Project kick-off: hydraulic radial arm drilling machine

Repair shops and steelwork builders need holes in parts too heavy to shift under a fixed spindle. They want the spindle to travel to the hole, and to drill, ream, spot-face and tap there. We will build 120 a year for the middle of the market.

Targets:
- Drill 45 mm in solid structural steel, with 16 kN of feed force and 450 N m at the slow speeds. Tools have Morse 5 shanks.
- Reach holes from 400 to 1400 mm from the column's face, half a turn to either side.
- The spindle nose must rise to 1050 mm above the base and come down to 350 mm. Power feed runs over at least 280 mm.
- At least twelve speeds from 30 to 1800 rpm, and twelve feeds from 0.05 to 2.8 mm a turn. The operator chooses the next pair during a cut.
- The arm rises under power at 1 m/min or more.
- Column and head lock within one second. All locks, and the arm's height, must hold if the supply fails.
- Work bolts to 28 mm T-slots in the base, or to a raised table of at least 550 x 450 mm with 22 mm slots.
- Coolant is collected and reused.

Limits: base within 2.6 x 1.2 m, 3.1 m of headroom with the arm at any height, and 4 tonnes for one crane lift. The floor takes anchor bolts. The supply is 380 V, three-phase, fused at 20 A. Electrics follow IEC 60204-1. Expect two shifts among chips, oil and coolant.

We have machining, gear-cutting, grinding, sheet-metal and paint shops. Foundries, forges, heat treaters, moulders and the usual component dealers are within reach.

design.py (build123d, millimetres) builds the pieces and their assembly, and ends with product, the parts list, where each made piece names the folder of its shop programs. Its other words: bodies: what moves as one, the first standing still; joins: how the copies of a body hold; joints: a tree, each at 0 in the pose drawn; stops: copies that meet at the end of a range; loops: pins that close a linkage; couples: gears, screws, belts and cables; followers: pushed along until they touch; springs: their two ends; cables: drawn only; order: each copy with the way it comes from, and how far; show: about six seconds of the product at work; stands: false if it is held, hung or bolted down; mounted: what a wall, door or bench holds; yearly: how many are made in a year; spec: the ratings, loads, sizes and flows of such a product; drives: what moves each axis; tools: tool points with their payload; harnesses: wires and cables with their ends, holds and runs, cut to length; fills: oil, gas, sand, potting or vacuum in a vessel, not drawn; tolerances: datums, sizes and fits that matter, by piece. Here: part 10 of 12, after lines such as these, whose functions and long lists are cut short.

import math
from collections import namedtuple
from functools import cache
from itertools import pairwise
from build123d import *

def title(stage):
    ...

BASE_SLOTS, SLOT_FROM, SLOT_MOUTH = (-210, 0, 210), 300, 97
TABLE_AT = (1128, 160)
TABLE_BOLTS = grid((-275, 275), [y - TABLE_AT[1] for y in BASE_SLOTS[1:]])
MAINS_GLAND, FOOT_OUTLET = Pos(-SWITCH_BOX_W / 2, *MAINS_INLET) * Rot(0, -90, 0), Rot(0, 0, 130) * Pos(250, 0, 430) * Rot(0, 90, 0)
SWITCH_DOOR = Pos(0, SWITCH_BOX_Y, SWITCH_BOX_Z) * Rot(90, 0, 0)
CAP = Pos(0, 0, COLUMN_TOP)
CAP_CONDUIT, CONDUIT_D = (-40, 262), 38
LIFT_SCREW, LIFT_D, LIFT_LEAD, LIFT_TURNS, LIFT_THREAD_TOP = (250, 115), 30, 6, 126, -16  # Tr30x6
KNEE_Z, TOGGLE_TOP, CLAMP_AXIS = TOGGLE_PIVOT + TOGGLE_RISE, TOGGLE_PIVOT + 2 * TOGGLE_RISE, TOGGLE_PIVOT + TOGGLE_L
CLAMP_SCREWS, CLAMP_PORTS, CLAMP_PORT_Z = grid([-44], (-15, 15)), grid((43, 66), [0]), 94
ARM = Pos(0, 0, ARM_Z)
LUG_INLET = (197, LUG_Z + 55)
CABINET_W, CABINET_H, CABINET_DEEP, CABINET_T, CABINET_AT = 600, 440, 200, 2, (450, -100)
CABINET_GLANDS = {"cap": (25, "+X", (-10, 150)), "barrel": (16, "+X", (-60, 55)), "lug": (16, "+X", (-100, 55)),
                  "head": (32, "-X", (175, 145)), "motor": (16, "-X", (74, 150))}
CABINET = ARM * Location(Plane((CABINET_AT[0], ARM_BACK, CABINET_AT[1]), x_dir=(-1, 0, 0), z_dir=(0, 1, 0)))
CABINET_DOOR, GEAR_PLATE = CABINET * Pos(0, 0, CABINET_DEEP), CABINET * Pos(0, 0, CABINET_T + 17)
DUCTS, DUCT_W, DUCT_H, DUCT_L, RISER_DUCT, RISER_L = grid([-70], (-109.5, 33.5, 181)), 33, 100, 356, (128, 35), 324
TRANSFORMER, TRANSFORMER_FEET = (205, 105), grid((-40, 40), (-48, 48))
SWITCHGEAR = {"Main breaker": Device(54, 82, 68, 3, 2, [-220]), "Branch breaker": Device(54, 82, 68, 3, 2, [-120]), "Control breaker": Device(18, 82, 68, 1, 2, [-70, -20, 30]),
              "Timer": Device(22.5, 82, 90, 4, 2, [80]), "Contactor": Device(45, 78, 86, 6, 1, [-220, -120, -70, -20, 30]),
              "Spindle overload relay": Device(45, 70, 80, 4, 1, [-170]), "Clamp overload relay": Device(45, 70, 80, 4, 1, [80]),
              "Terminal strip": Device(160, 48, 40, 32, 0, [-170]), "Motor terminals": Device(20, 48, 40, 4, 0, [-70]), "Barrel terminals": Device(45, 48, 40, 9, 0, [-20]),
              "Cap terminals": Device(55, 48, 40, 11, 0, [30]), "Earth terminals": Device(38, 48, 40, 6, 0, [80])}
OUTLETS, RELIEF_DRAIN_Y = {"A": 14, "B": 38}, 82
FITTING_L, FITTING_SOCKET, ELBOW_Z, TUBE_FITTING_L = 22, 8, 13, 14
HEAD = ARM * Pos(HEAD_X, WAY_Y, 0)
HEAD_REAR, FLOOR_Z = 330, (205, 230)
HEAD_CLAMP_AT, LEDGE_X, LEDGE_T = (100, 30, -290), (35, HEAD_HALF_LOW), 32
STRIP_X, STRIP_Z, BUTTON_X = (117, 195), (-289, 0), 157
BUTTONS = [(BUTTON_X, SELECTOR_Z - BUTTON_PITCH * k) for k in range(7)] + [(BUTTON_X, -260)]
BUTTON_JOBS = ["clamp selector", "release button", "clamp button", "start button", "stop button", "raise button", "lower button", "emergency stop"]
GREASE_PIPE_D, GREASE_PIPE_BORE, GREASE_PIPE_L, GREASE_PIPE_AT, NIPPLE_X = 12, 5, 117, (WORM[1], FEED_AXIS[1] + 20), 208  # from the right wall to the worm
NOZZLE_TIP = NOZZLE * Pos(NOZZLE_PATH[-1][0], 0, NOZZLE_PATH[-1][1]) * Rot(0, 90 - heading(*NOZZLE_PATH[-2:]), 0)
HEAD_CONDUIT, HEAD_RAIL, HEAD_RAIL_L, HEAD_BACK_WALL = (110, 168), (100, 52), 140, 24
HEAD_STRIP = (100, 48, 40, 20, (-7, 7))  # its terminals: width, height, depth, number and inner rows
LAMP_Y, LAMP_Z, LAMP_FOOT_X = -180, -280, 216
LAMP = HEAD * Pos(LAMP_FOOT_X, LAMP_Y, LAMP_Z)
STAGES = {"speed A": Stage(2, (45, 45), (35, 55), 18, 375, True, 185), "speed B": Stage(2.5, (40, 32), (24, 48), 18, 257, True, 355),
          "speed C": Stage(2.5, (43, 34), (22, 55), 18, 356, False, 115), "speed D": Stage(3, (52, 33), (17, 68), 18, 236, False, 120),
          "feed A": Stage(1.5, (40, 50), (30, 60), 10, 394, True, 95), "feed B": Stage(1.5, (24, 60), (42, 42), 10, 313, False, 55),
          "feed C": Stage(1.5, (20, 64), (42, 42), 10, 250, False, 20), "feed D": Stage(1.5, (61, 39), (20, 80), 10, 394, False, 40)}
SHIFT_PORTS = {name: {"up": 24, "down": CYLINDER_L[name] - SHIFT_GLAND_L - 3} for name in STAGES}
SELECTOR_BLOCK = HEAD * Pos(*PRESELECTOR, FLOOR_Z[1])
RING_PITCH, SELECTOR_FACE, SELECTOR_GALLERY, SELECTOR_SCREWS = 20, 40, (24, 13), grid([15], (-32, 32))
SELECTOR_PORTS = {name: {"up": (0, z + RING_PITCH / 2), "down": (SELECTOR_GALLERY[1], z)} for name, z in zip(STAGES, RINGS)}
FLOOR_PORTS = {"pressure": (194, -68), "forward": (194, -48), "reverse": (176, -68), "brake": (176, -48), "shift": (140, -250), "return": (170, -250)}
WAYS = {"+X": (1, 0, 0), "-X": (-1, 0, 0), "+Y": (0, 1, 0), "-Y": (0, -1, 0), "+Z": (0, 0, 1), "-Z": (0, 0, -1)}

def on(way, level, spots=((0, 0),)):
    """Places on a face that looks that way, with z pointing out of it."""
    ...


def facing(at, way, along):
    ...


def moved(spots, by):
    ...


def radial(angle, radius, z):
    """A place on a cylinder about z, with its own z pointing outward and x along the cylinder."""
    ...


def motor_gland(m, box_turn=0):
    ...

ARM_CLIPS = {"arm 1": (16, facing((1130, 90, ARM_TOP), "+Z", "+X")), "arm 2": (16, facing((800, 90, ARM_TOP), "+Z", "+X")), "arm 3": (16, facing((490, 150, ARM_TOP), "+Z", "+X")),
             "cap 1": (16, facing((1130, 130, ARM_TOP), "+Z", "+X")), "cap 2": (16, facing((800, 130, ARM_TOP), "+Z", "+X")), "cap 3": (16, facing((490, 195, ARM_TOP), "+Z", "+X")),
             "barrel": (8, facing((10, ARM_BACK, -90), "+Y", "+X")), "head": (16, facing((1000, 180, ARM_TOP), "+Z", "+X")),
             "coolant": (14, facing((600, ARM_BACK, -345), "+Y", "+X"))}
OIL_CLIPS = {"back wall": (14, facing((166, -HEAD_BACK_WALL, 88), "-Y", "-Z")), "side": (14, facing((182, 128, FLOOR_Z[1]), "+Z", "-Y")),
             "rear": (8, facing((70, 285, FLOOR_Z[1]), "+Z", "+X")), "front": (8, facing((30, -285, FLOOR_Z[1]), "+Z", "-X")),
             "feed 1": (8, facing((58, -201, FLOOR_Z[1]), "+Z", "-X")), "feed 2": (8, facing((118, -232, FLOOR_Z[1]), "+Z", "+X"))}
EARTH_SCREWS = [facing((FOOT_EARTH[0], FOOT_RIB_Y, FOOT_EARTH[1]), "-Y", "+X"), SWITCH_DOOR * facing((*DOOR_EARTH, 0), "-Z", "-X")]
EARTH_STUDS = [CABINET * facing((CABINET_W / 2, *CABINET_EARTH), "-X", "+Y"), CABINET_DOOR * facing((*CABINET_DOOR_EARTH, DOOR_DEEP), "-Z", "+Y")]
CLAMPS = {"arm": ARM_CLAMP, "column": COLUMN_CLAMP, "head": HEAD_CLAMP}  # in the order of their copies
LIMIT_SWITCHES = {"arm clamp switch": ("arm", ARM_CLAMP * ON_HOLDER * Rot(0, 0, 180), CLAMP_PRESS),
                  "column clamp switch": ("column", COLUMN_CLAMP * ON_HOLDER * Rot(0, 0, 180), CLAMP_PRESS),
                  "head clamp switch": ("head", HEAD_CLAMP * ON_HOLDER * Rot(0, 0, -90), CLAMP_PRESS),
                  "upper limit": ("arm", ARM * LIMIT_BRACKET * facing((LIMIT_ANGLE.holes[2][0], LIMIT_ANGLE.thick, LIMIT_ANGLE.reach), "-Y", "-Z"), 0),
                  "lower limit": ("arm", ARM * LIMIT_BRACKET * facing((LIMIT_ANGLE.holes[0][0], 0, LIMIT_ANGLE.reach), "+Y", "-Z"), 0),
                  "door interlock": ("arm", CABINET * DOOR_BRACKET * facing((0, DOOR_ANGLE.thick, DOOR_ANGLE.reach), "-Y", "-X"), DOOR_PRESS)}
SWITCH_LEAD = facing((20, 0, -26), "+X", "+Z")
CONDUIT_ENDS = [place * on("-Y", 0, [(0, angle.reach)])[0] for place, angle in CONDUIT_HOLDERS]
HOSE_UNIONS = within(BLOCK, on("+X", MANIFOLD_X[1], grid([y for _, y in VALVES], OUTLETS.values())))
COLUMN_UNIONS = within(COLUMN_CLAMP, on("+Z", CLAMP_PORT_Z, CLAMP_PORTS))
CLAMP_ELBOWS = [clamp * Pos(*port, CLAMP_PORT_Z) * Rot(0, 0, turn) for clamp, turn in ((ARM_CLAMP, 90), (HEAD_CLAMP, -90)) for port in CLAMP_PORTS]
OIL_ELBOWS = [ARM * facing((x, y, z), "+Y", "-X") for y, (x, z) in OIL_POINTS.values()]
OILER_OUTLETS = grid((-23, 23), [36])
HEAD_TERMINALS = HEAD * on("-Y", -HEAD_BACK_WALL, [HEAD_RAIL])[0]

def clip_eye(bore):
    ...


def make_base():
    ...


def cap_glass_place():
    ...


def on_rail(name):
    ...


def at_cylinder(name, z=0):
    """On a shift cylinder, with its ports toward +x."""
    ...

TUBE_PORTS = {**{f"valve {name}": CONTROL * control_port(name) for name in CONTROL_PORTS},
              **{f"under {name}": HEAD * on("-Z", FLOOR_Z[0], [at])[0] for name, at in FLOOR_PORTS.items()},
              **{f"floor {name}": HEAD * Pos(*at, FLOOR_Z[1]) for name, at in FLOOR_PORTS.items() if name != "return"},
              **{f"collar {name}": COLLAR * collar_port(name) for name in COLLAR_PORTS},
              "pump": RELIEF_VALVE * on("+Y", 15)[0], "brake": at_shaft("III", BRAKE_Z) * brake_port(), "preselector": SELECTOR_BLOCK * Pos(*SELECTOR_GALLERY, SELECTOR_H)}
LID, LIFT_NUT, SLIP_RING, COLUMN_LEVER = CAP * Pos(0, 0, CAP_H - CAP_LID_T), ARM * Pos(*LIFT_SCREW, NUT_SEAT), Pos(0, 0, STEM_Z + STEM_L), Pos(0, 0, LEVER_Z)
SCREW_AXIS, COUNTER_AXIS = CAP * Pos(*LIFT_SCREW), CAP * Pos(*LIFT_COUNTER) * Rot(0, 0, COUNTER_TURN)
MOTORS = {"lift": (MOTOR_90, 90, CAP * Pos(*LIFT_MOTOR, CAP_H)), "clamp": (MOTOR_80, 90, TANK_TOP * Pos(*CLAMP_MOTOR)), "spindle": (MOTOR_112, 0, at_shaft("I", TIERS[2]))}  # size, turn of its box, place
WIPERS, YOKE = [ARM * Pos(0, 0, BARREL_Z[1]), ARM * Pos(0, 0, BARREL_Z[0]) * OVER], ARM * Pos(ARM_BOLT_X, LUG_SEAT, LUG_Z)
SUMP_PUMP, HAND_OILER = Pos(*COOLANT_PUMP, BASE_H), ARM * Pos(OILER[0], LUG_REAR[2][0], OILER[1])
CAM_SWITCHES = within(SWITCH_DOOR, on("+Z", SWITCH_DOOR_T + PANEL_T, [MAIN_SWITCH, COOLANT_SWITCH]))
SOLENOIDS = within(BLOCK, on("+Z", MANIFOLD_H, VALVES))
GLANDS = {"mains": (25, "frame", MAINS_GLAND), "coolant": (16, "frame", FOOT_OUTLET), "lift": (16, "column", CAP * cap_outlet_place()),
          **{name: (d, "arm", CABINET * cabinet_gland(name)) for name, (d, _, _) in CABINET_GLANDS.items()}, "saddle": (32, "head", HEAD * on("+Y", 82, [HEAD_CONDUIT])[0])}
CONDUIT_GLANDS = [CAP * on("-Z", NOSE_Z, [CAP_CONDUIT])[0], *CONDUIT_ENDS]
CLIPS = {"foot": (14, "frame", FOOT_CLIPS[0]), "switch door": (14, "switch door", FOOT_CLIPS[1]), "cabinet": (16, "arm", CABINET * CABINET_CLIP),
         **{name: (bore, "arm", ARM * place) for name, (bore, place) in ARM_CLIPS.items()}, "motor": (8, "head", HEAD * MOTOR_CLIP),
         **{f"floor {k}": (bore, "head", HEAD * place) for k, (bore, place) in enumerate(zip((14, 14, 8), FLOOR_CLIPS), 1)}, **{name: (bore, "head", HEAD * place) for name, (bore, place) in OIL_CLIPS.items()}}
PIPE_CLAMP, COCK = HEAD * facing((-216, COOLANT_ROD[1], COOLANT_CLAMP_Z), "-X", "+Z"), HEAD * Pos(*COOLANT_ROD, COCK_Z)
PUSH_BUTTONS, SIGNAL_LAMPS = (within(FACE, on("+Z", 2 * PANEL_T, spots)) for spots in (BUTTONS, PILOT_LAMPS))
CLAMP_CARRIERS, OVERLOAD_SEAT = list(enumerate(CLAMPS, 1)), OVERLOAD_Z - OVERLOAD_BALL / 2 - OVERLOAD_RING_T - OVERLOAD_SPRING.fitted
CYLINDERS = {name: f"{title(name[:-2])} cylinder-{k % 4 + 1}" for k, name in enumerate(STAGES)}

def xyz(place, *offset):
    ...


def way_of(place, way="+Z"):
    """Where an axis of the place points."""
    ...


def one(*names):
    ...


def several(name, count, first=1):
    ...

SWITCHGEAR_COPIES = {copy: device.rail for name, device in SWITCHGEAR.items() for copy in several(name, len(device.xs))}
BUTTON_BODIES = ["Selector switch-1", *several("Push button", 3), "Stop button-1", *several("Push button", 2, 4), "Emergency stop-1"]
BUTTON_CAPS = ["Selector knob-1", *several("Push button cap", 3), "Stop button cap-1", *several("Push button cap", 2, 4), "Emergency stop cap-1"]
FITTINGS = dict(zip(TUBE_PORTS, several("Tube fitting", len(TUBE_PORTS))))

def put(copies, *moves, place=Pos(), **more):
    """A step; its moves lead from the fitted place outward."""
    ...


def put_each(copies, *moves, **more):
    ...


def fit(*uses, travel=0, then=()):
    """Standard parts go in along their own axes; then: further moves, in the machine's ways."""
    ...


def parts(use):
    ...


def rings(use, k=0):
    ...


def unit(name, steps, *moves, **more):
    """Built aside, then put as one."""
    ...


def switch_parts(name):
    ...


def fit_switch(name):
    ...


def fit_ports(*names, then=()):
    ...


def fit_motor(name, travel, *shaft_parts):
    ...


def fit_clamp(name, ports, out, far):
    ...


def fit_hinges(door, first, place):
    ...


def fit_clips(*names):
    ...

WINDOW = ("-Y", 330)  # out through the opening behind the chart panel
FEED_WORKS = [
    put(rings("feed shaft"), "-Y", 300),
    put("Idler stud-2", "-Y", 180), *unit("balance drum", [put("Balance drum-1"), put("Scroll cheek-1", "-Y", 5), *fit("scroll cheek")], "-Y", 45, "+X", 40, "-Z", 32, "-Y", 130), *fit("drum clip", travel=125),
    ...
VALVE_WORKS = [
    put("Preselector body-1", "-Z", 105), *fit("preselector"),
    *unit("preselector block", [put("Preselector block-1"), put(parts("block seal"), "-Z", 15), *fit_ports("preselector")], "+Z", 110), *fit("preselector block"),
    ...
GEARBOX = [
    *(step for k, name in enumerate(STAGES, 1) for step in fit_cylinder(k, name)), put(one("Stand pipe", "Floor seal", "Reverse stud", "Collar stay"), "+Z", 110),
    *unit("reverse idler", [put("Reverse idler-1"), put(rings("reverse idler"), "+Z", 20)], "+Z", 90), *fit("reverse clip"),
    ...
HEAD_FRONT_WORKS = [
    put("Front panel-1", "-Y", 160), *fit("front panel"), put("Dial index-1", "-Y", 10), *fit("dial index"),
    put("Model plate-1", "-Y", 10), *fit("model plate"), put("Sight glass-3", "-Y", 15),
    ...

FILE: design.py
HEAD_STEPS = [
    put("Head housing-1"),
    *(step for k in (1, 2) for step in (put(rings(f"roller {k}"), "-Z", 90, "+Y", 90), put(f"Roller pin-{k}", "+Y", 105), *fit(f"roller pin {k}", travel=36))),
    put("Gib screw-1", "-X", 52, "+Z", 40, "+Y", 90), *fit("clamp setting nut"), *fit_clamp("head", several("Hose elbow", 2, 3), "+Y", 70),
    *fit("guide gib"), *fit("guide gib nut", travel=12), put(several("Clamp gib", 2), "+Z", 40, "+Y", 90),
    *fit_ports(*(f"under {name}" for name in FLOOR_PORTS), then=("-Z", 50, "-X", 40, *WINDOW)), *fit_ports(*(name for name in TUBE_PORTS if name.startswith("floor"))),
    put("Drain plug-3", "-Z", 10), *fit_clips("floor 1", "floor 2", "floor 3", *OIL_CLIPS),
    *unit("head terminals", [put("Head rail-1"), put("Head terminals-1", "-Y", 10)], "+Z", 10, *WINDOW), *fit("head rail", "saddle gland"),
    *FEED_WORKS, *VALVE_WORKS, *GEARBOX, *HEAD_FRONT_WORKS,
    put(one("Lamp arm", "Lamp shade"), "+X", 10), *fit("lamp"), put("Grease pipe-1", "+X", GREASE_PIPE_L + 10), *fit("head nipples"),
]
GEAR_PLATE_STEPS = [
    put("Mounting plate-1"), *put_each([several("Rail post", 6), several("Cabinet rail", 3)], "+Y", 12), *fit("rails"), *put_each(SWITCHGEAR_COPIES, "+Y", 10),
    put([*several("Duct", 3), *one("Riser duct", "Transformer")], "+Y", 130), *fit("ducts", "transformer", travel=130),
]
FROM_THE_DOOR = {"travel": 40, "then": ("-Z", 5, "+Y", CABINET_DEEP)}
CABINET_STEPS = [
    put("Cabinet-1"), put("Cabinet end-1", "-Z", 25), put("Cabinet end-2", "+Z", 25), put(several("Standoff", 4), "+Y", 205), put("Earth stud-1", "-X", 20), *fit("arm earth", **FROM_THE_DOOR),
    *fit(*(f"{name} gland" for name in CABINET_GLANDS)), *fit_clips("cabinet"), put("Cabinet conduit bracket-1", "-X", 10), *fit("cabinet bracket"),
    *fit(*(f"{name} gland nut" for name in CABINET_GLANDS), "cabinet clip nut", "cabinet bracket nuts", **FROM_THE_DOOR),
    put("Conduit gland-2", "+Z", 15, place=CONDUIT_ENDS[0]), *fit("cabinet conduit nut"),
]
POWER_UNIT_STEPS = [
    put("Tank lid-1"),
    *unit("manifold", [put("Manifold-1"), put(several("Manifold plug", 6), "-X", 10), put(several("Union", 6, 5), "+X", 10), put(several("Union", 2, 3), "-Z", 10),
                       *put_each(several("Clamp relief valve", 2), "+Y", 30)], "+Z", 25), *fit("manifold"), put(several("Solenoid valve", 3), "+Z", 10), *fit("solenoid valves"),
    *unit("clamp pump", [put(one("Clamp pump case", "Clamp pump rotor")), *put_each([several("Union", 2), one("Clamp pipe", "Release pipe")], "+X", 10)], "-Z", 20), *fit("clamp pump"),
    *fit_motor("clamp", 150), put("Filler plug-2", "+Z", 10), *put_each(one("Tank gasket", "Oil tank"), "-Z", 110), *fit("tank lid"), put(["Sight glass-2", "Drain plug-2"], "+Y", 15),
]
ARM_STEPS = [
    put("Arm-1"), put("Rack-1", "-Y", 70), *fit("rack", travel=70), put("Upper way-1", "+Z", 100), put("Lower way-1", "-Y", 70), *fit("upper way", "lower way"),
    put("Stop sleeve-1", "-Y", 10), *fit("inner stop"),
    *(put(f"{piece}-{k}", "+Z", 20, place=place) for k, place in enumerate(WIPERS, 1) for piece in ("Column wiper felt", "Wiper ring")), *fit("wiper rings"),
    *fit_clamp("arm", several("Hose elbow", 2), "-Y", 105), put("Clamp yoke-1", "-X", 95), *fit("yoke"),
    *put_each([parts("barrel washers"), parts("barrel nuts")], "-X", 90), *fit("barrel"), put(several("Access plug", 3), "+Y", 10),
    put(one("Name plate", "Rating plate"), "-Y", 80), *fit("barrel plates"), put("Hand oiler-1", "+Y", 10), *fit("oiler"), put(several("Oil elbow", 2), "+Y", 50),
    put(one("Limit bracket", "Arm conduit bracket"), "+Y", 10), *fit("limit bracket", "arm bracket"), *fit_switch("upper limit"), *fit_switch("lower limit"),
    put("Conduit gland-3", "+Z", 15, place=CONDUIT_ENDS[1]), *fit("arm conduit nut"), *fit_clips(*ARM_CLIPS),
]
ON_THE_SCREW = {"lead": LIFT_LEAD, "at": xyz(SCREW_AXIS)}
ORDER = [
    put("Base-1"), put([*several("Strainer", 2), *one("Sump lid", "Coolant pump")], "+Z", 165), *fit("coolant pump"), put("Hatch-1", "+Z", 10), *fit("sump hatch"),
    put("Inner column-1", "+Z", 150), put(parts("foot")[:4] + parts("foot")[5:], "+Z", 92), put(parts("foot")[4], "+Z", 91, "-Y", 60),
    *fit("mains gland", "coolant gland", "frame earth"), *fit_clips("foot"), put("Switch door seal-1", "-Y", 10),
    *put_each([rings("lower column"), rings("column thrust"), "Plate spring-1", rings("upper column")], "+Z", 1210),
    *unit("outer column", [put("Outer column-1"), put("Oil band-1", "-Z", 105)], "+Z", 1295), *fit("plate spring", travel=70),
    *unit("arm", ARM_STEPS, "+Z", 1290),
    put("Clamp stem-1", "+Z", 190), *fit_clamp("column", several("Union", 2, 11), "+Z", 220), put(one("Lever post", "Brush post"), "+Z", 250),
    *unit("column lever", [put("Column lever-1"), put("Thrust button-1", "-Z", 15)], "+Z", 110), *fit("column lever"),
    *put_each(["Clamp washer-1", *parts("stem nuts"), one("Slip ring core", "Slip ring brushes")], "+Z", 80), *fit("slip ring", "brush post"),
    *unit("lift screw", [put("Lift screw-1"), put("Lift nut-1", "-Z", 24 * LIFT_LEAD, **ON_THE_SCREW), put("Safety nut-1", "-Z", 10 * LIFT_LEAD, **ON_THE_SCREW), *fit("safety nut", travel=80),
                         put("Nut flange-1", "+Z", 820), *fit("lift nut")], "+Z", 1000), *fit("nut flange"),
    *unit("cap", [put("Cap-1"), put(rings("lift screw"), "-Z", 100), *unit("screw flange", [put("Screw flange-1"), put("Shaft seal-1", "+Z", 10)], "-Z", 90), *fit("screw flange"),
                  put(one("Drain plug", "Conduit gland", "Trip rod"), "-Z", 100), put("Trip dog-1", "-Z", 680), put(parts("trip dogs")[0], "-X", 12),
                  put("Sight glass-1", "+Z", 15, place=cap_glass_place()), *fit("lift gland")], "+Z", 980), *fit("cap"),
    put("Trip dog-2", "-Z", 35, "+Y", 60), put(parts("trip dogs")[1], "+X", 12),
    *put_each([rings("lift thrust"), *parts("lift screw nuts")], "+Z", 120),
    *unit("countershaft", [put("Lift countershaft-1"), put(rings("upper countershaft"), "+Z", 15), *fit("countershaft key"),
                           *put_each(["Lift counter gear-1", parts("countershaft clip"), rings("lower countershaft")], "-Z", 45)], "+Z", 130),
    *unit("lower slip plate", [put("Slip plate-1"), put("Friction disc-1", "+Z", 10)], "+Z", 90), put("Lift gear-1", "+Z", 90),
    *unit("upper slip plate", [put("Slip plate-2"), put("Friction disc-2", "-Z", 10)], "+Z", 65),
    *put_each(["Disc spring pack-1", *parts("slip clutch nuts")], "+Z", 65),
    *unit("cabinet", CABINET_STEPS, "+Y", 280), *fit("cabinet", travel=220), *unit("mounting plate", GEAR_PLATE_STEPS, "+Y", 190), *fit("mounting plate"),
    *unit("interlock", [put("Interlock bracket-1"), *fit_switch("door interlock")], "+X", 25, "+Y", 80), *fit("interlock bracket", travel=17, then=("-Z", 45, "+X", 30, "+Y", 60)), *fit("interlock bracket nuts"),
    *unit("power unit", POWER_UNIT_STEPS, "+Y", 280), *fit("tank"),
    *unit("head", HEAD_STEPS, "+X", 1760), put("Stop sleeve-2", "-Y", 10), put("Stop sleeve-3", "+Z", 40), *fit("outer stops"),
    put("Way wiper-1", "-X", 20), put("Way wiper-2", "+X", 20), *fit("way wiper 1", "way wiper 2"),
    *unit("rack idler", [put("Idler bracket-1"), *put_each(["Idler stud-1", "Traverse idler-1", parts("idler clip")], "+Y", 22)], "-Z", 220), *fit("idler bracket"),
    {"put": one("Traverse pinion"), "path": [[19, 0, -7], [0, 0, -220]]}, put("Traverse shaft-1", "-Y", 540), *fit("traverse pinion", travel=380),
    put("Handwheel-1", "-Y", 45), *fit("handwheel", travel=45),
    *unit("head bracket", [put("Head conduit bracket-1"), put("Conduit gland-4", "+Z", 15, place=CONDUIT_ENDS[2]), *fit("head conduit nut")], "+Y", 100), *fit("head bracket"),
    *unit("button panel", [put("Button panel-1"), *put_each([*map(list, zip(BUTTON_BODIES, BUTTON_CAPS)), several("Pilot lamp", 3)], "-Y", 45), *fit("button nuts", "pilot lamp nuts")], "-Y", 45),
    *fit("button panel"), put("Chart panel-1", "-Y", 10), *fit("chart panel"),
    put("Pipe clamp-1", "-X", 20),
    *unit("coolant pipe", [put(one("Coolant cock", "Coolant cock plug")), put("Coolant rod-1", "+Z", 12),
                           *unit("nozzle", [put("Coolant nozzle-1"), put("Nozzle tip-1", "+Z", 12, place=NOZZLE_TIP)], "-Z", 15)], "-Z", 315), *fit("pipe clamp"),
    put("Clamp cover-1", "-X", 10), *fit("clamp cover"),
    *fit("lid dowels"), put("Cap lid-1", "+Z", 30), *fit("cap lid"), put("Hatch-2", "+Z", 10), *fit("cap hatch"),
    put("Filler plug-1", "+Z", 10), *fit_motor("lift", 110, put("Lift pinion-1", "-Z", 45), *fit("lift pinion")),
    *unit("cabinet door", [put("Cabinet door-1"), put("Earth stud-2", "+Y", 20), put("Cabinet seal-1", "-Y", 20), put(one("Door lock", "Door lock knob"), "+Y", 30), *fit("door lock nut"),
                           put("Door lock cam-1", "-Y", 5), *fit("door lock cam", "cabinet door earth")], "+X", 14, "+Y", 40), *fit_hinges("cabinet door", 3, CABINET),
    *unit("switch door", [put("Switch door-1"), put("Switch plate-1", "-Y", 5), *fit("switch plate"),
                          *put_each([one(name, f"{name} knob") for name in ("Main switch", "Coolant switch")], "-Y", 30), *fit("switch nuts"), put(several("Contact block", 2), "+Y", 15),
                          *fit("switch door earth"), *fit_clips("switch door")], "-Y", 60), *fit_hinges("switch door", 1, SWITCH_DOOR), *fit("door screw 1", "door screw 2"),
    *(put(several("T-nut", 2, k + 1), "-X", TABLE_AT[0] + TABLE_BOLTS[k][0] - SLOT_FROM - SLOT_MOUTH / 2, "+Z", 60) for k in (2, 0)),
    put("Table-1", "+Z", 20), *fit("table washers", "table"),
]


# ================================================================ wires and hoses
# Supply: 380 V, three phases, 15 A, from the works' cable, fused at 20 A, through the isolator in the foot, up the column and over the slip ring to the main breaker.
#   Spindle motor 8.8 A: contactor 1 and its overload relay, by the Head harness.
#   Lift motor 3.7 A: branch breaker, contactors 2 (up) and 3 (down), by the Cap harness.
#   Its brake is fed from its own terminals, over a rectifier in its box, and so closes when the contactor drops or the supply fails.
#   Clamp motor 2 A: branch breaker, contactors 4 (release) and 5 (clamp) and their overload relay, by the Clamp motor harness.
#   Coolant pump 0.3 A: its own switch in the foot and its thermal protector, by the Foot harness, in wires that the works' fuse protects.
# Control: 110 V, 1 A, from the transformer over control breaker 2 and the emergency stop, which drops all coils and valves.
#   Its 0 V side is earthed. The cabinet door's switch lies ahead of the emergency stop. Buttons and selector: Panel and Head harnesses; lift limits: Barrel harness.
#   Raise or lower starts the timer, which opens the arm's valve (C16) and runs the pump to release. The first step of the arm clamp's switch then stops the pump (C23)
#   and lets the lift run (C12). When the timer drops, the second step keeps the valve open and the pump clamping (C17) until the toggles go over centre.
#   Release and clamp buttons open the column's and the head's valve, as the selector stands, only while they are pressed (C22). The Head harness feeds all three valves.
# Light: 24 V, 2 A, over control breaker 3, for the machine lamp and the pilot lamps (power, head clamped, column clamped).
CUT_LENGTHS = {
    "Foot": [40, 100, 39, 67, 265, 80, 49, 120, 180, 160, 205, 95, 495, 265],
    "Column": [1775],
    "Cap": [175, 150, 415, 333, 321, 640, 210, 395, 115, 98, 1840, 62, 240, 520, 325, 170, 175, 115, 310],
    "Cabinet": [340],
    "Barrel": [455, 70, 170, 285],
    "Arm clamp switch": [410, 200, 410],
    "Clamp motor": [565, 230],
    "Head": [105, 125, 165, 355, 330, 300, 125, 110, 125, 260, 160, 135, 220, 83, 1380, 126, 315, 365, 332, 160, 185, 185, 505, 510],
    "Panel": [95, 90, 110, 90, 95, 110, 75, 32, 32, 32, 32, 32, 32, 46, 46, 46, 46, 46, 46, 46, 80],
    "Lamp": [590],
    "Head clamp switch": [490],
    "Arm clamp hoses": [180, 160, 445, 333, 320, 785, 140, 140],
    "Coolant hose": [2370, 1530],
    "Shift tubes": [90, 61, 85, 85, 95, 75, 90, 95, 105, 75, 100, 95, 120, 75, 115, 95, 85, 75, 80, 85, 90, 70, 85, 80, 100, 61, 95, 75, 115, 70, 110, 80, 85, 115, 125,
        65, 70, 95, 120, 80, 70, 49, 105, 105],
    "Barrel oil tube": [340],
    "Nut oil tube": [675],
    "Valve tubes": [445, 115, 455, 110, 440, 115, 420, 110],
    "Shift riser": [475],
    "Return riser": [540],
    "Preselector tube": [200, 420],
    "Pump and clutch tubes": [200, 260, 255, 250, 320, 280, 300],
    "Brake tube": [210],
}
SUPPLY, POWER, BRANCH, SMALL_POWER = (f"{mm2} mm2 black 600 V" for mm2 in (4, 2.5, 1.5, 1))
CONTROL_WIRE, LIGHT_WIRE, COMMON_WIRE = "0.75 mm2 red", "0.75 mm2 blue", "0.75 mm2 white"
OIL_HOSE, OIL_TUBE, SHIFT_TUBE = ("black PA hose 8x5", 8), ("PA hose 6x4", 6), ("PA hose 3x1.8", 3)


def end(copy, by, place, **more):
    """The wires leave along the place's z, and stand in a row along its x."""
    return {"on": copy, "by": by, "at": xyz(place), "out": way_of(place), "row": way_of(place, "+X"), **more}


def terminal_box(copy, place):
    """The wires go through a motor's gland to its screw terminals."""
    return end(copy, "screw", place, pitch=3.8)


def lug(copy, thread_d, place, way):
    return {"on": copy, "by": f"ring M{thread_d}", "at": xyz(place), "out": way_of(place, way), "row": way_of(place)}


def in_clips(*names):
    return {f"{name} clip": {"by": parts(f"{name} clip")[0], "at": xyz(eye), "along": way_of(eye)} for name in names for eye in [CLIPS[name][2] * clip_eye(CLIPS[name][0])]}


def in_glands(*names):
    return {f"{name} gland": {"by": parts(f"{name} gland")[0], "at": xyz(GLANDS[name][2], 0, 0, 7), "along": way_of(GLANDS[name][2])} for name in names}


def in_conduit_glands(*numbers):
    return {f"conduit {k}": {"by": f"Conduit gland-{k}", "at": xyz(CONDUIT_GLANDS[k - 1], 0, 0, 20), "along": way_of(CONDUIT_GLANDS[k - 1])} for k in numbers}


def breakout(at, along):
    return {"at": at, "along": WAYS[along]}


def wires(size, amps, nets, start, finish):
    """Wires side by side, from the pins named onward."""
    (a, first), (b, last) = start.split("."), finish.split(".")
    return [[net, f"{a}.{int(first) + k}", f"{b}.{int(last) + k}", size, amps] for k, net in enumerate(nets.split())]


def chain(size, amps, net, *pins_in_turn):
    return [[net, a, b, size, amps] for a, b in pairwise(pins_in_turn)]


def control(net, *pins_in_turn):
    return chain(CONTROL_WIRE, 0.3, net, *pins_in_turn)


def earth(mm2, *pins_in_turn):
    return chain(f"{mm2} mm2 green-yellow", 0, "PE", *pins_in_turn)


def hose(kind, start, finish):
    return {"kind": kind[0], "d": kind[1], "from": start, "to": finish}


def covered(cover, *via):
    return {"via": list(via), "cover": cover}


def harness(name, after, ends, holds, runs, leads=(), hoses=()):
    """Each free run gets its cut length from the list; a run in a duct or dressed by hand is as long as its way."""
    lengths, laid = iter(CUT_LENGTHS.get(name, ())), []
    for run in runs:
        run = run if isinstance(run, dict) else {"via": run}
        laid.append({**run, "via": [run["via"][0], 0 if "in" in run or "dressed" in run else next(lengths, 0), *run["via"][1:]]})
    return {"name": name, "after": after, "ends": ends, "holds": holds, "runs": laid, "wires": sum(leads, []), "cables": list(hoses)}


def switch_end(name):
    return end(switch_parts(name)[0], "lead", LIMIT_SWITCHES[name][1] * SWITCH_LEAD)


def motor_end(name):
    motor, turn, place = MOTORS[name]
    return terminal_box(f"{title(name)} motor case-1", place * motor_gland(motor, turn))


def union_end(k, place):
    return end(f"Union-{k}", "fitting", place * Pos(0, 0, FITTING_L))


def elbow_end(copy, place):
    return end(copy, "fitting", place * facing((FITTING_L, 0, ELBOW_Z), "+X", "+Z"))


def manifold_ends(clamp):
    first = 2 * list(CLAMPS).index(clamp)
    return {f"valve {port}": union_end(5 + first + k, HOSE_UNIONS[first + k]) for k, port in enumerate(OUTLETS)}


def manifold_runs(clamp):
    """Both hoses of a valve rise in a bow to where they are bundled."""
    return [[name, [port["at"][0] + 55, port["at"][1], port["at"][2] + 15], "valve"] for name, port in manifold_ends(clamp).items()]


def field_end(name, x=0):
    """The outer row of a terminal block, which is wired from the front."""
    device = SWITCHGEAR[name]
    return end(f"{name}-1", "spring", on_rail(name)[0] * Pos(x, -0.38 * device.high, 0.65 * device.deep), pitch=device.wide / device.poles)


def column_plug(way, other):
    return {"by": "Powerpole 4", "at": [-30, -130, 555], "out": WAYS[way], "row": WAYS["+X"], "mates": f"{other}.plug", "fitted_in_place": True}


def column_harness():
    ends = {"plug": column_plug("+Y", "Foot"), "ring": end("Slip ring core-1", "lead", SLIP_RING * on("-Z", 40)[0])}
    runs = [covered("sleeve", "plug", [-20, -50, 580], [0, 0, 760], [0, 0, 1800], "ring")]
    return harness("Column", "Slip ring core-1", ends, {}, runs, [wires(SUPPLY, 15, "L11 L12 L13", "plug.1", "ring.1"), earth(4, "plug.4", "ring.4")])


def foot_harness():
    rows = {f"{name} {side}": end(f"Contact block-{k}", "screw", place * facing((0, y, -66), "-Z", "+X"), pitch=14)
            for k, (name, place) in enumerate(zip(("main", "coolant"), CAM_SWITCHES), 1) for side, y in (("in", 16), ("out", -16))}
    ends = {**rows, "supply": {"by": "open", "at": xyz(MAINS_GLAND, 0, 0, 45), "out": WAYS["+X"]}, "plug": column_plug("-Y", "Column"),
            "pump": terminal_box("Coolant pump-1", SUMP_PUMP * on("-Y", -40, [(-58, 89)])[0]),
            "earth": lug(parts("frame earth")[0], 5, EARTH_SCREWS[0], "+X"), "door earth": lug(parts("switch door earth")[0], 5, EARTH_SCREWS[1], "+X")}
    holds = {**in_glands("mains", "coolant"), **in_clips("foot", "switch door"), "box": breakout([-75, -215, 525], "-Z"), "door": breakout([20, -250, 392], "+Y")}
    runs = [covered("sleeve", "supply", "mains gland"), ["mains gland", "box"], ["box", "earth"], ["box", "foot clip"],
            covered("spiral", "foot clip", [-100, -205, 405], [-105, -250, 385], "switch door clip"), ["switch door clip", "door"], ["door", "door earth"],
            ["door", [10, -200, 420], "main out"], ["door", [25, -180, 430], "main in"], ["door", [-40, -195, 410], "coolant out"], ["door", [-35, -175, 435], "coolant in"],
            ["box", "plug"], covered("sleeve", "box", [-50, -130, 540], [-90, 100, 440], "coolant gland"),
            covered("sleeve", "coolant gland", [-215, 265, 380], [-208, 310, 295], "pump")]
    leads = [wires(SUPPLY, 15, "L1 L2 L3", "supply.1", "main in.1"), wires(SUPPLY, 15, "L11 L12 L13", "main out.1", "plug.1"), wires(POWER, 0.3, "L11 L12 L13", "main out.1", "coolant in.1"),
             wires(POWER, 0.3, "U4 V4 W4", "coolant out.1", "pump.1"), earth(4, "supply.4", "earth.1", "plug.4"), earth(2.5, "door earth.1", "earth.1", "pump.4")]
    return harness("Foot", "Slip ring core-1", ends, holds, runs, leads)


def cap_harness():
    ends = {"terminals": field_end("Cap terminals"), "brushes": end("Slip ring brushes-1", "lead", SLIP_RING * radial(110, 55, 40)), "motor": motor_end("lift"),
            "switch": switch_end("column clamp switch"), **manifold_ends("column"), **{f"port {port}": union_end(k, place) for k, (port, place) in enumerate(zip("BA", COLUMN_UNIONS), 11)}}
    holds = {**in_glands("cap", "lift"), **in_conduit_glands(1, 2), **in_clips("cap 1", "cap 2", "cap 3", "cabinet"), "valve": breakout([1350, 315, 1330], "+Z"),
             "bracket": breakout(xyz(CONDUIT_ENDS[0], 0, 0, -75), "-Z"), "cap": breakout(xyz(CAP, *CAP_CONDUIT, 105), "+Z"), "ports": breakout(xyz(CAP, 95, 10, 135), "-Y")}
    runs = [*manifold_runs("column"), ["valve", [1350, 285, 1410], [1330, 200, 1432], [1240, 148, 1420], "cap 1 clip"], ["cap 1 clip", "cap 2 clip"], ["cap 2 clip", "cap 3 clip"],
            ["cap 3 clip", [380, 218, 1422], [165, 216, 1428], [130, 236, 1434], [132, 320, 1430], [140, 385, 1370], "cabinet clip"], ["cabinet clip", [105, 345, 1225], "bracket"],
            covered("ties", "terminals", xyz(CABINET, 70, -175, 150), xyz(CABINET, 210, -70, 150), "cap gland"), covered("sleeve", "cap gland", "bracket"), ["bracket", "conduit 2"],
            covered("conduit 30", "conduit 2", [55, 385, 940], [-70, 440, 830], [-190, 460, 980], [-120, 370, 1550], [-45, 272, 1980], "conduit 1"), ["conduit 1", "cap"],
            covered("sleeve", "cap", xyz(CAP, -35, 175, 160), "brushes"), ["cap", xyz(CAP, -50, 175, 150), xyz(CAP, -135, 30, 100), xyz(CAP, -70, -83, 50), "switch"],
            ["cap", xyz(CAP, -20, 175, 160), xyz(CAP, 50, 90, 150), "ports"], *(["ports", f"port {port}"] for port in OUTLETS),
            ["cap", "lift gland"], covered("sleeve", "lift gland", xyz(CAP, -15, 395, 220), xyz(CAP, 15, 330, 315), "motor")]
    leads = [wires(SUPPLY, 15, "L11 L12 L13", "brushes.1", "terminals.1"), earth(4, "brushes.4", "terminals.4"), wires(SMALL_POWER, 3.7, "U2 V2 W2", "terminals.5", "motor.1"),
             earth(1, "terminals.8", "motor.4"), wires(LIGHT_WIRE, 0.1, "24V H2", "terminals.9", "switch.1")]
    return harness("Cap", parts("tank")[0], ends, holds, runs, leads, [hose(OIL_HOSE, f"valve {port}", f"port {port}") for port in OUTLETS])


def arm_hoses():
    ends = {**manifold_ends("arm"), **{f"port {port}": elbow_end(f"Hose elbow-{k}", place) for k, (port, place) in enumerate(zip("BA", CLAMP_ELBOWS), 1)}}
    holds = {**in_clips("arm 1", "arm 2", "arm 3"), "valve": breakout([1375, 272, 1330], "+Z"), "inlet": breakout(xyz(ARM, -100, LUG_INLET[0] + 1, LUG_INLET[1] + 3), "-X")}
    runs = [*manifold_runs("arm"), ["valve", [1375, 245, 1415], [1360, 160, 1430], [1270, 106, 1420], "arm 1 clip"], ["arm 1 clip", "arm 2 clip"], ["arm 2 clip", "arm 3 clip"],
            ["arm 3 clip", [380, 200, 1420], [180, 202, 1420], [122, 228, 1421], [118, 256, 1375], [100, 246, 1285], [10, 246, 1245], [-55, 212, 1222], "inlet"], *(["inlet", xyz(ARM, -140, *LUG_INLET), f"port {port}"] for port in OUTLETS)]
    return harness("Arm clamp hoses", parts("tank")[0], ends, holds, runs, hoses=[hose(OIL_HOSE, f"valve {port}", f"port {port}") for port in OUTLETS])

def barrel_harness():
    ends = {"terminals": field_end("Barrel terminals", -10), "upper": switch_end("upper limit"), "lower": switch_end("lower limit")}
    holds = {**in_glands("barrel"), "fork": breakout([95, 262, 1190], "+Z")}
    runs = [covered("ties", "terminals", xyz(CABINET, 10, -200, 135), xyz(CABINET, 150, -170, 110), xyz(CABINET, 240, -70, 55), "barrel gland"), covered("sleeve", "barrel gland", "fork"),
            covered("sleeve", "fork", [88, 258, 1300], "upper"), covered("sleeve", "fork", [30, 250, 1300], [0, 250, 1385], "lower")]
    return harness("Barrel", parts("tank")[0], ends, holds, runs, [wires(CONTROL_WIRE, 0.3, "C6 C7", "terminals.1", "upper.1"), wires(CONTROL_WIRE, 0.3, "C9 C10", "terminals.3", "lower.1")])


def arm_switch_harness():
    ends = {"terminals": field_end("Barrel terminals", 10), "switch": switch_end("arm clamp switch")}
    runs = [covered("sleeve", "terminals", xyz(CABINET, 20, -208, 120), xyz(CABINET, 150, -190, 100), xyz(CABINET, 240, -110, 55), "lug gland"),
            covered("sleeve", "lug gland", [85, 262, 1140], [55, 240, 1205], "barrel clip"),
            covered("sleeve", "barrel clip", [-70, 206, 1207], xyz(ARM, -135, LUG_INLET[0], LUG_INLET[1] - 7), [-175, 190, 1160], [-225, 170, 1102], "switch")]
    return harness("Arm clamp switch", parts("tank")[0], ends, {**in_glands("lug"), **in_clips("barrel")}, runs, [wires(CONTROL_WIRE, 0.3, "C12 C19 C23 C2 C16", "terminals.1", "switch.1")])


def clamp_motor_harness():
    ends = {"terminals": field_end("Motor terminals"), "motor": motor_end("clamp")}
    runs = [covered("ties", "terminals", xyz(CABINET, -110, -205, 175), xyz(CABINET, -250, -170, 180), xyz(CABINET, -255, 30, 170), "motor gland"), covered("sleeve", "motor gland", "motor")]
    return harness("Clamp motor", parts("tank")[0], ends, in_glands("motor"), runs, [wires(SMALL_POWER, 2, "U3 V3 W3", "terminals.1", "motor.1"), earth(1, "terminals.4", "motor.4")])


HEAD_NETS = ("C1 C2 C3 C4 C5 C6 C9 C13", "C14 C17 C20 C21", "24V H2 0V")


def head_row(y, x):
    return end("Head terminals-1", "spring", HEAD_TERMINALS * Pos(x, 0.38 * HEAD_STRIP[1] * y, 7.5 + 0.65 * HEAD_STRIP[2]), pitch=5)


def head_harness():
    valves = {f"{name} valve": end(f"Solenoid valve-{k}", "lead", place * Pos(63, 0, 84)) for (k, name), place in zip(CLAMP_CARRIERS, SOLENOIDS)}
    ends = {**{name: field_end("Terminal strip", x) for name, x in (("power", -50), ("buttons", 0), ("signals", 50))}, **valves, "motor": motor_end("spindle"),
            "left": head_row(1, -25), "right": head_row(1, 25), **manifold_ends("head"),
            **{f"port {port}": elbow_end(f"Hose elbow-{k}", place) for k, (port, place) in enumerate(zip("BA", CLAMP_ELBOWS[2:]), 3)}}
    holds = {**in_glands("head", "saddle"), **in_clips("head", "motor"), **in_conduit_glands(3, 4), "strip": breakout(xyz(CABINET, -235, -120, 145), "+Z"),
             "valves": breakout([1215, 338, 1432], "+X"), "valve": breakout([1340, 388, 1320], "+Z"), "bracket": breakout(xyz(CONDUIT_ENDS[1], 0, 0, -60), "-Z"), "rear": breakout(xyz(HEAD, 110, 420, 165), "-Y"),
             "inside": breakout(xyz(HEAD, HEAD_CONDUIT[0], -65, HEAD_CONDUIT[1]), "-Y")}
    runs = [*([name, "strip"] for name in ("power", "buttons", "signals")), covered("ties", "strip", xyz(CABINET, -225, 110, 145), "head gland"), covered("sleeve", "head gland", [880, 280, 1440], "head clip"),
            covered("sleeve", "head clip", [1095, 215, 1428], [1140, 310, 1432], "valves"), *(covered("sleeve", "valves", name) for name in valves), covered("sleeve", "valves", [1370, 352, 1440], "bracket"),
            *manifold_runs("head"), ["valve", [1345, 388, 1400], [1385, 378, 1430], "bracket"], ["bracket", "conduit 3"],
            covered("conduit 30", "conduit 3", [1400, 390, 1120], [1180, 570, 1020], [900, 740, 1200], [795, 690, 1460], "conduit 4"), covered("sleeve", "conduit 4", "rear"),
            covered("sleeve", "rear", xyz(HEAD, 155, 365, 180), xyz(HEAD, 164, 342, 280), "motor clip"), covered("sleeve", "motor clip", xyz(HEAD, 160, 340, 620), "motor"), covered("sleeve", "rear", "saddle gland"),
            ["saddle gland", xyz(HEAD, HEAD_CONDUIT[0], -45, HEAD_CONDUIT[1]), "inside"], ["inside", xyz(HEAD, 85, -125, 120), "left"], ["inside", xyz(HEAD, 118, -125, 120), "right"],
            *(["inside", xyz(HEAD, x - 10, -135, 125), xyz(HEAD, x, -110, -110), xyz(HEAD, x, -50, HEAD_CLAMP_AT[2] + CLAMP_PORT_Z + ELBOW_Z), f"port {port}"] for port, (x, _) in zip("BA", moved(CLAMP_PORTS, HEAD_CLAMP_AT)))]
    leads = [wires(BRANCH, 8.8, "U1 V1 W1", "power.1", "motor.1"), earth(1.5, "power.4", "motor.4"),
             *(wires(CONTROL_WIRE, 0.3, f"{net} 0V", f"power.{5 + 2 * k}", f"{name}.1") for k, (net, name) in enumerate(zip(("C16", "C20", "C21"), valves))),
             earth(0.75, "power.4", *(f"{name}.3" for name in valves)),
             wires(CONTROL_WIRE, 0.5, HEAD_NETS[0], "buttons.1", "left.1"), wires(CONTROL_WIRE, 0.3, HEAD_NETS[1], "signals.1", "right.1"),
             wires(LIGHT_WIRE, 1.8, HEAD_NETS[2], "signals.5", "right.5"), earth(1.5, "signals.8", "right.8")]
    return harness("Head", parts("head bracket")[0], ends, holds, runs, leads, [hose(OIL_HOSE, f"valve {port}", f"port {port}") for port in OUTLETS])


def panel_harness():
    devices = {job: end(copy, "lead", place * radial(180, 11, -35)) for job, copy, place in zip(BUTTON_JOBS, BUTTON_BODIES, PUSH_BUTTONS)}
    lamps = {f"pilot {k}": end(f"Pilot lamp-{k}", "lead", place * on("-Z", -28)[0]) for k, place in enumerate(SIGNAL_LAMPS, 1)}
    ends = {**devices, **lamps, "left": head_row(-1, -25), "right": head_row(-1, 27.5)}
    spine = {f"at {job}": breakout(xyz(HEAD, BUTTON_X - 45, -299, z + 25), "-Z") for job, (_, z) in zip(BUTTON_JOBS[:7], BUTTONS)}
    holds = {**spine, "rail": breakout(xyz(HEAD, 105, -140, 25), "-Y"), "pilots": breakout(xyz(HEAD, BUTTON_X - 45, -245, 25), "-Y")}
    runs = [["left", "rail"], ["right", "rail"], covered("spiral", "rail", "pilots"), *(["pilots", name] for name in lamps), *map(list, pairwise(["pilots", *spine])),
            *([f"at {job}", job] for job in BUTTON_JOBS[:7]), ["at lower button", "emergency stop"]]
    leads = [control("C1", "left.1", "emergency stop.1"),
             control("C2", "left.2", "emergency stop.2", "lower button.1", "raise button.1", "clamp button.1", "release button.1"),
             control("C22", "clamp button.3", "release button.3", "clamp selector.1"),
             control("C3", "left.3", "stop button.1"), control("C4", "left.4", "stop button.2", "start button.1"), control("C5", "left.5", "start button.2"),
             control("C6", "left.6", "raise button.2"), control("C9", "left.7", "lower button.2"), control("C13", "left.8", "raise button.3", "lower button.3"),
             control("C14", "right.1", "release button.2"), control("C17", "right.2", "clamp button.2"), wires(CONTROL_WIRE, 0.3, "C20 C21", "right.3", "clamp selector.2"),
             chain(LIGHT_WIRE, 0.1, "24V", "right.5", "pilot 1.1"), chain(LIGHT_WIRE, 0.1, "H1", "right.9", "pilot 2.1"), chain(LIGHT_WIRE, 0.1, "H2", "right.6", "pilot 3.1"),
             chain(COMMON_WIRE, 0.1, "0V", "right.7", *(f"{name}.2" for name in lamps))]
    return harness("Panel", parts("button panel")[0], ends, holds, runs, leads)


def head_leads():
    """The leads of the lamp and of the head clamp's switch go into the inner rows of the head's terminals."""
    def inner_row(row, x, pitch):
        return end("Head terminals-1", "spring", HEAD_TERMINALS * Pos(x, HEAD_STRIP[4][row], 7.5 + HEAD_STRIP[2]), pitch=pitch)

    lamp = {"terminals": inner_row(1, 32.5, 10), "lamp": end("Lamp arm-1", "lead", LAMP * on("-X", 0, [(0, 6)])[0])}
    switch = {"terminals": inner_row(0, 37.5, 20), "switch": switch_end("head clamp switch")}
    lamp_way = [(135, -190, 60), (95, -195, -60), (90, -175, -210), (140, LAMP_Y, LAMP_Z + 2)]
    switch_way = [(140, -165, 30), (90, -150, -60), (50, -110, -150), (HEAD_CLAMP_AT[0] - 59, -45, HEAD_CLAMP_AT[2] + CLAMP_AXIS)]
    return [harness("Lamp", parts("lamp")[0], lamp, {}, [covered("sleeve", "terminals", *(xyz(HEAD, *at) for at in lamp_way), "lamp")],
                    [chain(LIGHT_WIRE, 1.7, "24V", "terminals.1", "lamp.1"), chain(COMMON_WIRE, 1.7, "0V", "terminals.2", "lamp.2")]),
            harness("Head clamp switch", parts("head rail")[0], switch, {}, [covered("sleeve", "terminals", *(xyz(HEAD, *at) for at in switch_way), "switch")],
                    [wires(LIGHT_WIRE, 0.1, "24V H1", "terminals.1", "switch.1")])]


def cabinet_harness():
    """Each device's upper and lower row of terminals is wired into the duct beside it."""
    tags = dict(zip(SWITCHGEAR_COPIES, "QF1 QF2 QF3 QF4 QF5 KT KM1 KM2 KM3 KM4 KM5 FR1 FR2 X1 X2 X3 X4 XE".split()))
    ends, taps = {}, {}
    for name, device in SWITCHGEAR.items():
        for copy, place, x in zip(several(name, len(device.xs)), on_rail(name), device.xs):
            rows = [("a", 1, -50), ("b", 1, 0), ("c", 1, 50)] if name == "Terminal strip" else [("", 1, 0)] if device.rail == 0 else [(" in", 1, 0), (" out", -1, 0)]
            for row, side, aside in rows:
                ends[tags[copy] + row] = end(copy, "screw" if device.rail else "spring", place * facing((aside, side * device.high / 2, 18), "+Y" if side > 0 else "-Y", "+X"),
                                             pitch=min(device.wide / device.poles, 16))
                taps.setdefault((device.rail - (side < 0), x + aside), []).append(tags[copy] + row)
    last, before = sorted(x for duct, x in taps if duct == 2)[:2]
    del taps[2, last]
    ends |= {"TC": end("Transformer-1", "screw", GEAR_PLATE * Pos(*TRANSFORMER) * facing((0, -10, 104), "-Y", "+X"), pitch=10), "door switch": switch_end("door interlock"),
             "earth": lug("Earth stud-1", 6, EARTH_STUDS[0] * Pos(0, 0, CABINET_T), "+X"), "door earth": lug("Earth stud-2", 6, EARTH_STUDS[1] * Pos(0, 0, CABINET_T), "+X")}
    holds = {f"duct {duct} at {x}": breakout(xyz(GEAR_PLATE, x, DUCTS[duct][1], 25), "+X") for duct, x in taps}
    holds |= {f"riser {duct}": breakout(xyz(GEAR_PLATE, RISER_DUCT[0], y, 25), "+Z") for duct, (_, y) in enumerate(DUCTS)}
    runs = [{"via": [name, f"duct {duct} at {x}"], "dressed": True} for (duct, x), names in taps.items() for name in names]
    for duct in range(len(DUCTS)):
        runs += [{"via": list(pair), "in": f"Duct-{duct + 1}"} for pair in pairwise([*(f"duct {duct} at {x}" for k, x in sorted(taps) if k == duct), f"riser {duct}"])]
    runs += [{"via": [f"riser {duct}", f"riser {duct + 1}"], "in": "Riser duct-1"} for duct in (0, 1)]
    runs += [{"via": [start, *(xyz(GEAR_PLATE, *at) for at in points), finish], "dressed": True} for start, points, finish in (
        ("riser 1", [(175, DUCTS[1][1], 50), (TRANSFORMER[0], 40, 104)], "TC"), ("riser 2", [(175, DUCTS[2][1], 50), (175, 172, 125), (215, 95, 145)], "door switch"),
        ("riser 0", [(180, DUCTS[0][1], 40), (285, -115, 91)], "earth"), (f"duct 2 at {before}", [(last, DUCTS[2][1], 25)], "QF1 in"))]
    runs += [["duct 0 at -220", *(xyz(GEAR_PLATE, *at) for at in ((-272, DUCTS[0][1], 40), (-272, -60, 150), (-215, -70, 188))), "door earth"]]
    leads = [
        wires(SUPPLY, 15, "L11 L12 L13", "X4.1", "QF1 in.1"), wires(POWER, 8.8, "L21 L22 L23", "QF1 out.1", "KM1 in.1"), wires(POWER, 6, "L21 L22 L23", "QF1 out.1", "QF2 in.1"),
        wires(POWER, 8.8, "U11 V11 W11", "KM1 out.1", "FR1 in.1"), wires(POWER, 8.8, "U1 V1 W1", "FR1 out.1", "X1a.1"),
        *(wires(BRANCH, 3.7, "L31 L32 L33", f"{a}.1", f"{b}.1") for a, b in pairwise(("QF2 out", "KM2 in", "KM3 in", "KM4 in", "KM5 in"))),
        *(chain(BRANCH, 3.7, net, f"KM3 out.{3 - k}", f"KM2 out.{k + 1}", f"X4.{k + 5}") for k, net in enumerate(("U2", "V2", "W2"))),
        *(chain(BRANCH, 2, net, f"KM5 out.{3 - k}", f"KM4 out.{k + 1}", f"FR2 in.{k + 1}") for k, net in enumerate(("U31", "V31", "W31"))), wires(BRANCH, 2, "U3 V3 W3", "FR2 out.1", "X2.1"),
        chain(BRANCH, 0.5, "L31", "QF2 out.1", "QF3 in.1"), chain(BRANCH, 0.5, "L41", "QF3 out.1", "TC.1"), chain(BRANCH, 0.5, "L32", "QF2 out.2", "TC.2"),
        control("110V", "TC.3", "QF4 in.1"), control("C0", "QF4 out.1", "door switch.1"), control("C1", "door switch.2", "X1b.1"),
        chain(LIGHT_WIRE, 1.8, "T24", "TC.4", "QF5 in.1"), chain(LIGHT_WIRE, 1.8, "24V", "QF5 out.1", "X4.9", "X1c.5"), chain(LIGHT_WIRE, 0.1, "H2", "X4.10", "X1c.6"),
        chain(COMMON_WIRE, 2, "0V", "TC.5", "X1c.7", "X1a.10"), chain(COMMON_WIRE, 0.5, "0V", "TC.5", "KT out.1", "FR2 out.4", "X1a.8", "KM1 out.4", "X1a.6"),
        control("C2", "X3.8", "X1b.2", "FR1 in.4", "KT in.2"), control("C3", "FR1 out.4", "X1b.3"), control("C4", "X1b.4", "KM1 in.5"), control("C5", "X1b.5", "KM1 out.5", "KM1 in.4"),
        control("C6", "X1b.6", "X3.1"), control("C7", "X3.2", "KM3 out.6"), control("C8", "KM3 in.6", "KM2 in.4"),
        control("C9", "X1b.7", "X3.3"), control("C10", "X3.4", "KM2 out.6"), control("C11", "KM2 in.6", "KM3 in.4"), control("C12", "KM2 out.4", "KM3 out.4", "X3.5"),
        control("C13", "X1b.8", "KT in.1"), control("C14", "X1c.1", "KM5 out.6", "KT out.2"), control("C15", "KM5 in.6", "KM4 in.4"),
        control("C16", "X1a.5", "X3.9", "KT out.4", "KT in.3"), control("C17", "X1c.2", "KM4 out.6", "KT out.3"), control("C18", "KM4 in.6", "KM5 in.4"),
        control("C19", "X3.6", "KM5 out.4", "FR2 in.4"), control("C23", "KM4 out.4", "X3.7"), chain("1.5 mm2 green-yellow", 0, "0V>PE", "X1a.10", "XE.6"),
        control("C20", "X1c.3", "X1a.7"), control("C21", "X1c.4", "X1a.9"),
        earth(4, "X4.4", "XE.1"), earth(4, "XE.2", "earth.1"), earth(2.5, "XE.3", "door earth.1"), earth(1.5, "XE.4", "X1c.8", "X1a.4"), earth(1.5, "XE.5", "X4.8", "X2.4"), earth(1.5, "XE.6", "TC.6"),
    ]
    return harness("Cabinet", parts("mounting plate")[0], ends, holds, runs, leads)


def shift_harness():
    """Two tubes lead from the preselector to each shift cylinder."""
    def floor(x, y, high=8):
        return xyz(HEAD, x, y, FLOOR_Z[1] + high)

    ends, runs = {}, []
    forks = {"speed A": "rear", "speed B": "right", "speed C": "rear", "speed D": "floor 3 clip", "feed A": "left", "feed B": "middle", "feed C": "side", "feed D": "front"}
    holds = {**in_clips("floor 1", "floor 2", "floor 3", "feed 1", "feed 2"), "feed": breakout(floor(-45, -258, 115), "-Z"), "speed": breakout(floor(-40, -258, 35), "-Z"),
             "left": breakout(floor(12, -100), "+Y"), "middle": breakout(floor(72, -20), "+Y"), "side": breakout(floor(135, -40), "+X"), "right": breakout(floor(180, -28), "+Y"),
             "rear": breakout(floor(28, 68), "+Y"), "front": breakout(floor(180, -208), "+Y")}
    for name in STAGES:
        for way in ("up", "down"):
            ends[f"{name} {way} port"] = end("Preselector block-1", "fitting", SELECTOR_BLOCK * on("+X", SELECTOR_FACE, [SELECTOR_PORTS[name][way]])[0])
            ends[f"{name} {way}"] = end(CYLINDERS[name], "fitting", at_cylinder(name) * radial(0, 12.5, SHIFT_PORTS[name][way]))
            runs += [[f"{name} {way} port", name[:-2]], [forks[name], f"{name} {way}"]]
    runs += [["feed", "speed"], ["speed", floor(10, -235), "floor 1 clip"], ["speed", floor(15, -240), "feed 1 clip"], ["feed 1 clip", "feed 2 clip"], ["feed 2 clip", "front"], ["floor 1 clip", "left"],
             ["floor 1 clip", floor(50, -145), "floor 2 clip"], ["floor 2 clip", "middle"], ["middle", floor(100, -30), "side"], ["side", "right"], ["middle", floor(55, 25), "rear"],
             ["rear", floor(-15, 98), "floor 3 clip"]]
    return harness("Shift tubes", "Stand pipe-1", ends, holds, runs, hoses=[hose(SHIFT_TUBE, name, name[:-5]) for name in ends if name.endswith("port")])


def oil_tubes(name, after, *lines):
    """Tubes of the head's oil; each leads from a port, by points and through clips, to a port."""
    ends, holds, runs = {}, {}, []
    for start, *way, finish in lines:
        ends |= {port: end(FITTINGS[port], "fitting", TUBE_PORTS[port] * Pos(0, 0, TUBE_FITTING_L)) for port in (start, finish)}
        runs.append([start])
        for stop_at in way:
            if isinstance(stop_at, str):
                holds |= in_clips(stop_at)
                runs[-1].append(f"{stop_at} clip")
                runs.append([f"{stop_at} clip"])
            else:
                runs[-1].append(xyz(HEAD, *stop_at))
        runs[-1].append(finish)
    return harness(name, after, ends, holds, runs, hoses=[hose(OIL_TUBE, line[0], line[-1]) for line in lines])


def oiler_tube(k, name, *points):
    ends = {"oiler": end("Hand oiler-1", "fitting", HAND_OILER * Pos(*OILER_OUTLETS[2 - k], 22)), "point": elbow_end(f"Oil elbow-{k}", OIL_ELBOWS[k - 1])}
    return harness(name, f"Oil elbow-{k}", ends, {}, [["oiler", *points, "point"]], hoses=[hose(("white PA hose 4x2.5", 4), "oiler", "point")])


def coolant_hose():
    ends = {"pump": end("Coolant pump-1", "fitting", SUMP_PUMP * on("+X", 85, [(0, 21)])[0]), "cock": end("Coolant cock-1", "fitting", COCK * on("-X", -48, [(0, -27)])[0])}
    runs = [["pump", [80, 440, 215], [110, 620, 200], [-20, 770, 200], [-160, 670, 260], [-30, 545, 335], [180, 500, 300], [280, 400, 240], [390, 310, 212], [495, 290, 255],
             [565, 270, 430], [575, 260, 640], [545, 250, 790], [525, 242, 915], "coolant clip"],
            ["coolant clip", [675, 232, 910], [695, 160, 775], [620, 50, 615], [490, -60, 555], [360, -160, 630], [310, -215, 790], [320, -240, 960], "cock"]]
    return harness("Coolant hose", parts("pipe clamp")[0], ends, in_clips("coolant"), runs, hoses=[hose(("white PVC hose 14x10", 14), "pump", "cock")])


VALVE_PIPED, TRAIN_IN = FITTINGS["valve pressure"], parts("brake feet")[0]
HARNESSES = [
    foot_harness(), column_harness(), cap_harness(), cabinet_harness(), barrel_harness(), arm_switch_harness(), clamp_motor_harness(), head_harness(), panel_harness(), *head_leads(),
    arm_hoses(), coolant_hose(), shift_harness(),
    oiler_tube(1, "Barrel oil tube", [-160, 275, 1400]), oiler_tube(2, "Nut oil tube", [-200, 280, 1430], [0, 248, 1490], [150, 210, 1460]),
    oil_tubes("Valve tubes", VALVE_PIPED, *([f"valve {name}", (x, y, -215), (178, -40, 0), "back wall", f"under {name}"]
                                            for name, x, y in (("pressure", 110, -150), ("forward", 165, -120), ("reverse", 160, -135), ("brake", 155, -150)))),
    oil_tubes("Shift riser", VALVE_PIPED, ["valve shift", (165, -165, -175), (170, -185, 0), (140, -250, 130), "under shift"]),
    oil_tubes("Return riser", VALVE_PIPED, ["valve return", (95, -175, -215), (150, -185, -90), (185, -200, 40), (170, -250, 140), "under return"]),
    oil_tubes("Preselector tube", TRAIN_IN, ["floor shift", (125, -275, 300), "front", (-60, -298, 300), (-80, -285, 470), (-120, -255, 508), "preselector"]),
    oil_tubes("Pump and clutch tubes", TRAIN_IN,
              ["pump", (-35, 270, 260), "rear", (160, 270, 240), (195, 200, 240), "side", (198, 80, 243), (196, 42, 252), (170, 5, 268), (180, -40, 298), "floor pressure"],
              ["floor forward", (174, -20, 300), (180, 22, 295), (196, 45, 280), (196, 80, 255), "side", (195, 220, 290), (160, 285, 380), "collar forward"],
              ["floor reverse", (170, -20, 315), (195, 70, 250), "side", (192, 220, 275), (155, 280, 360), "collar reverse"]),
    oil_tubes("Brake tube", TRAIN_IN, ["floor brake", (172, -10, 295), (197, 50, 292), "brake"]),
]


if __name__ == "__main__":
    assembly = Compound(children=[
        Pos() * make_base(),  # Base-1
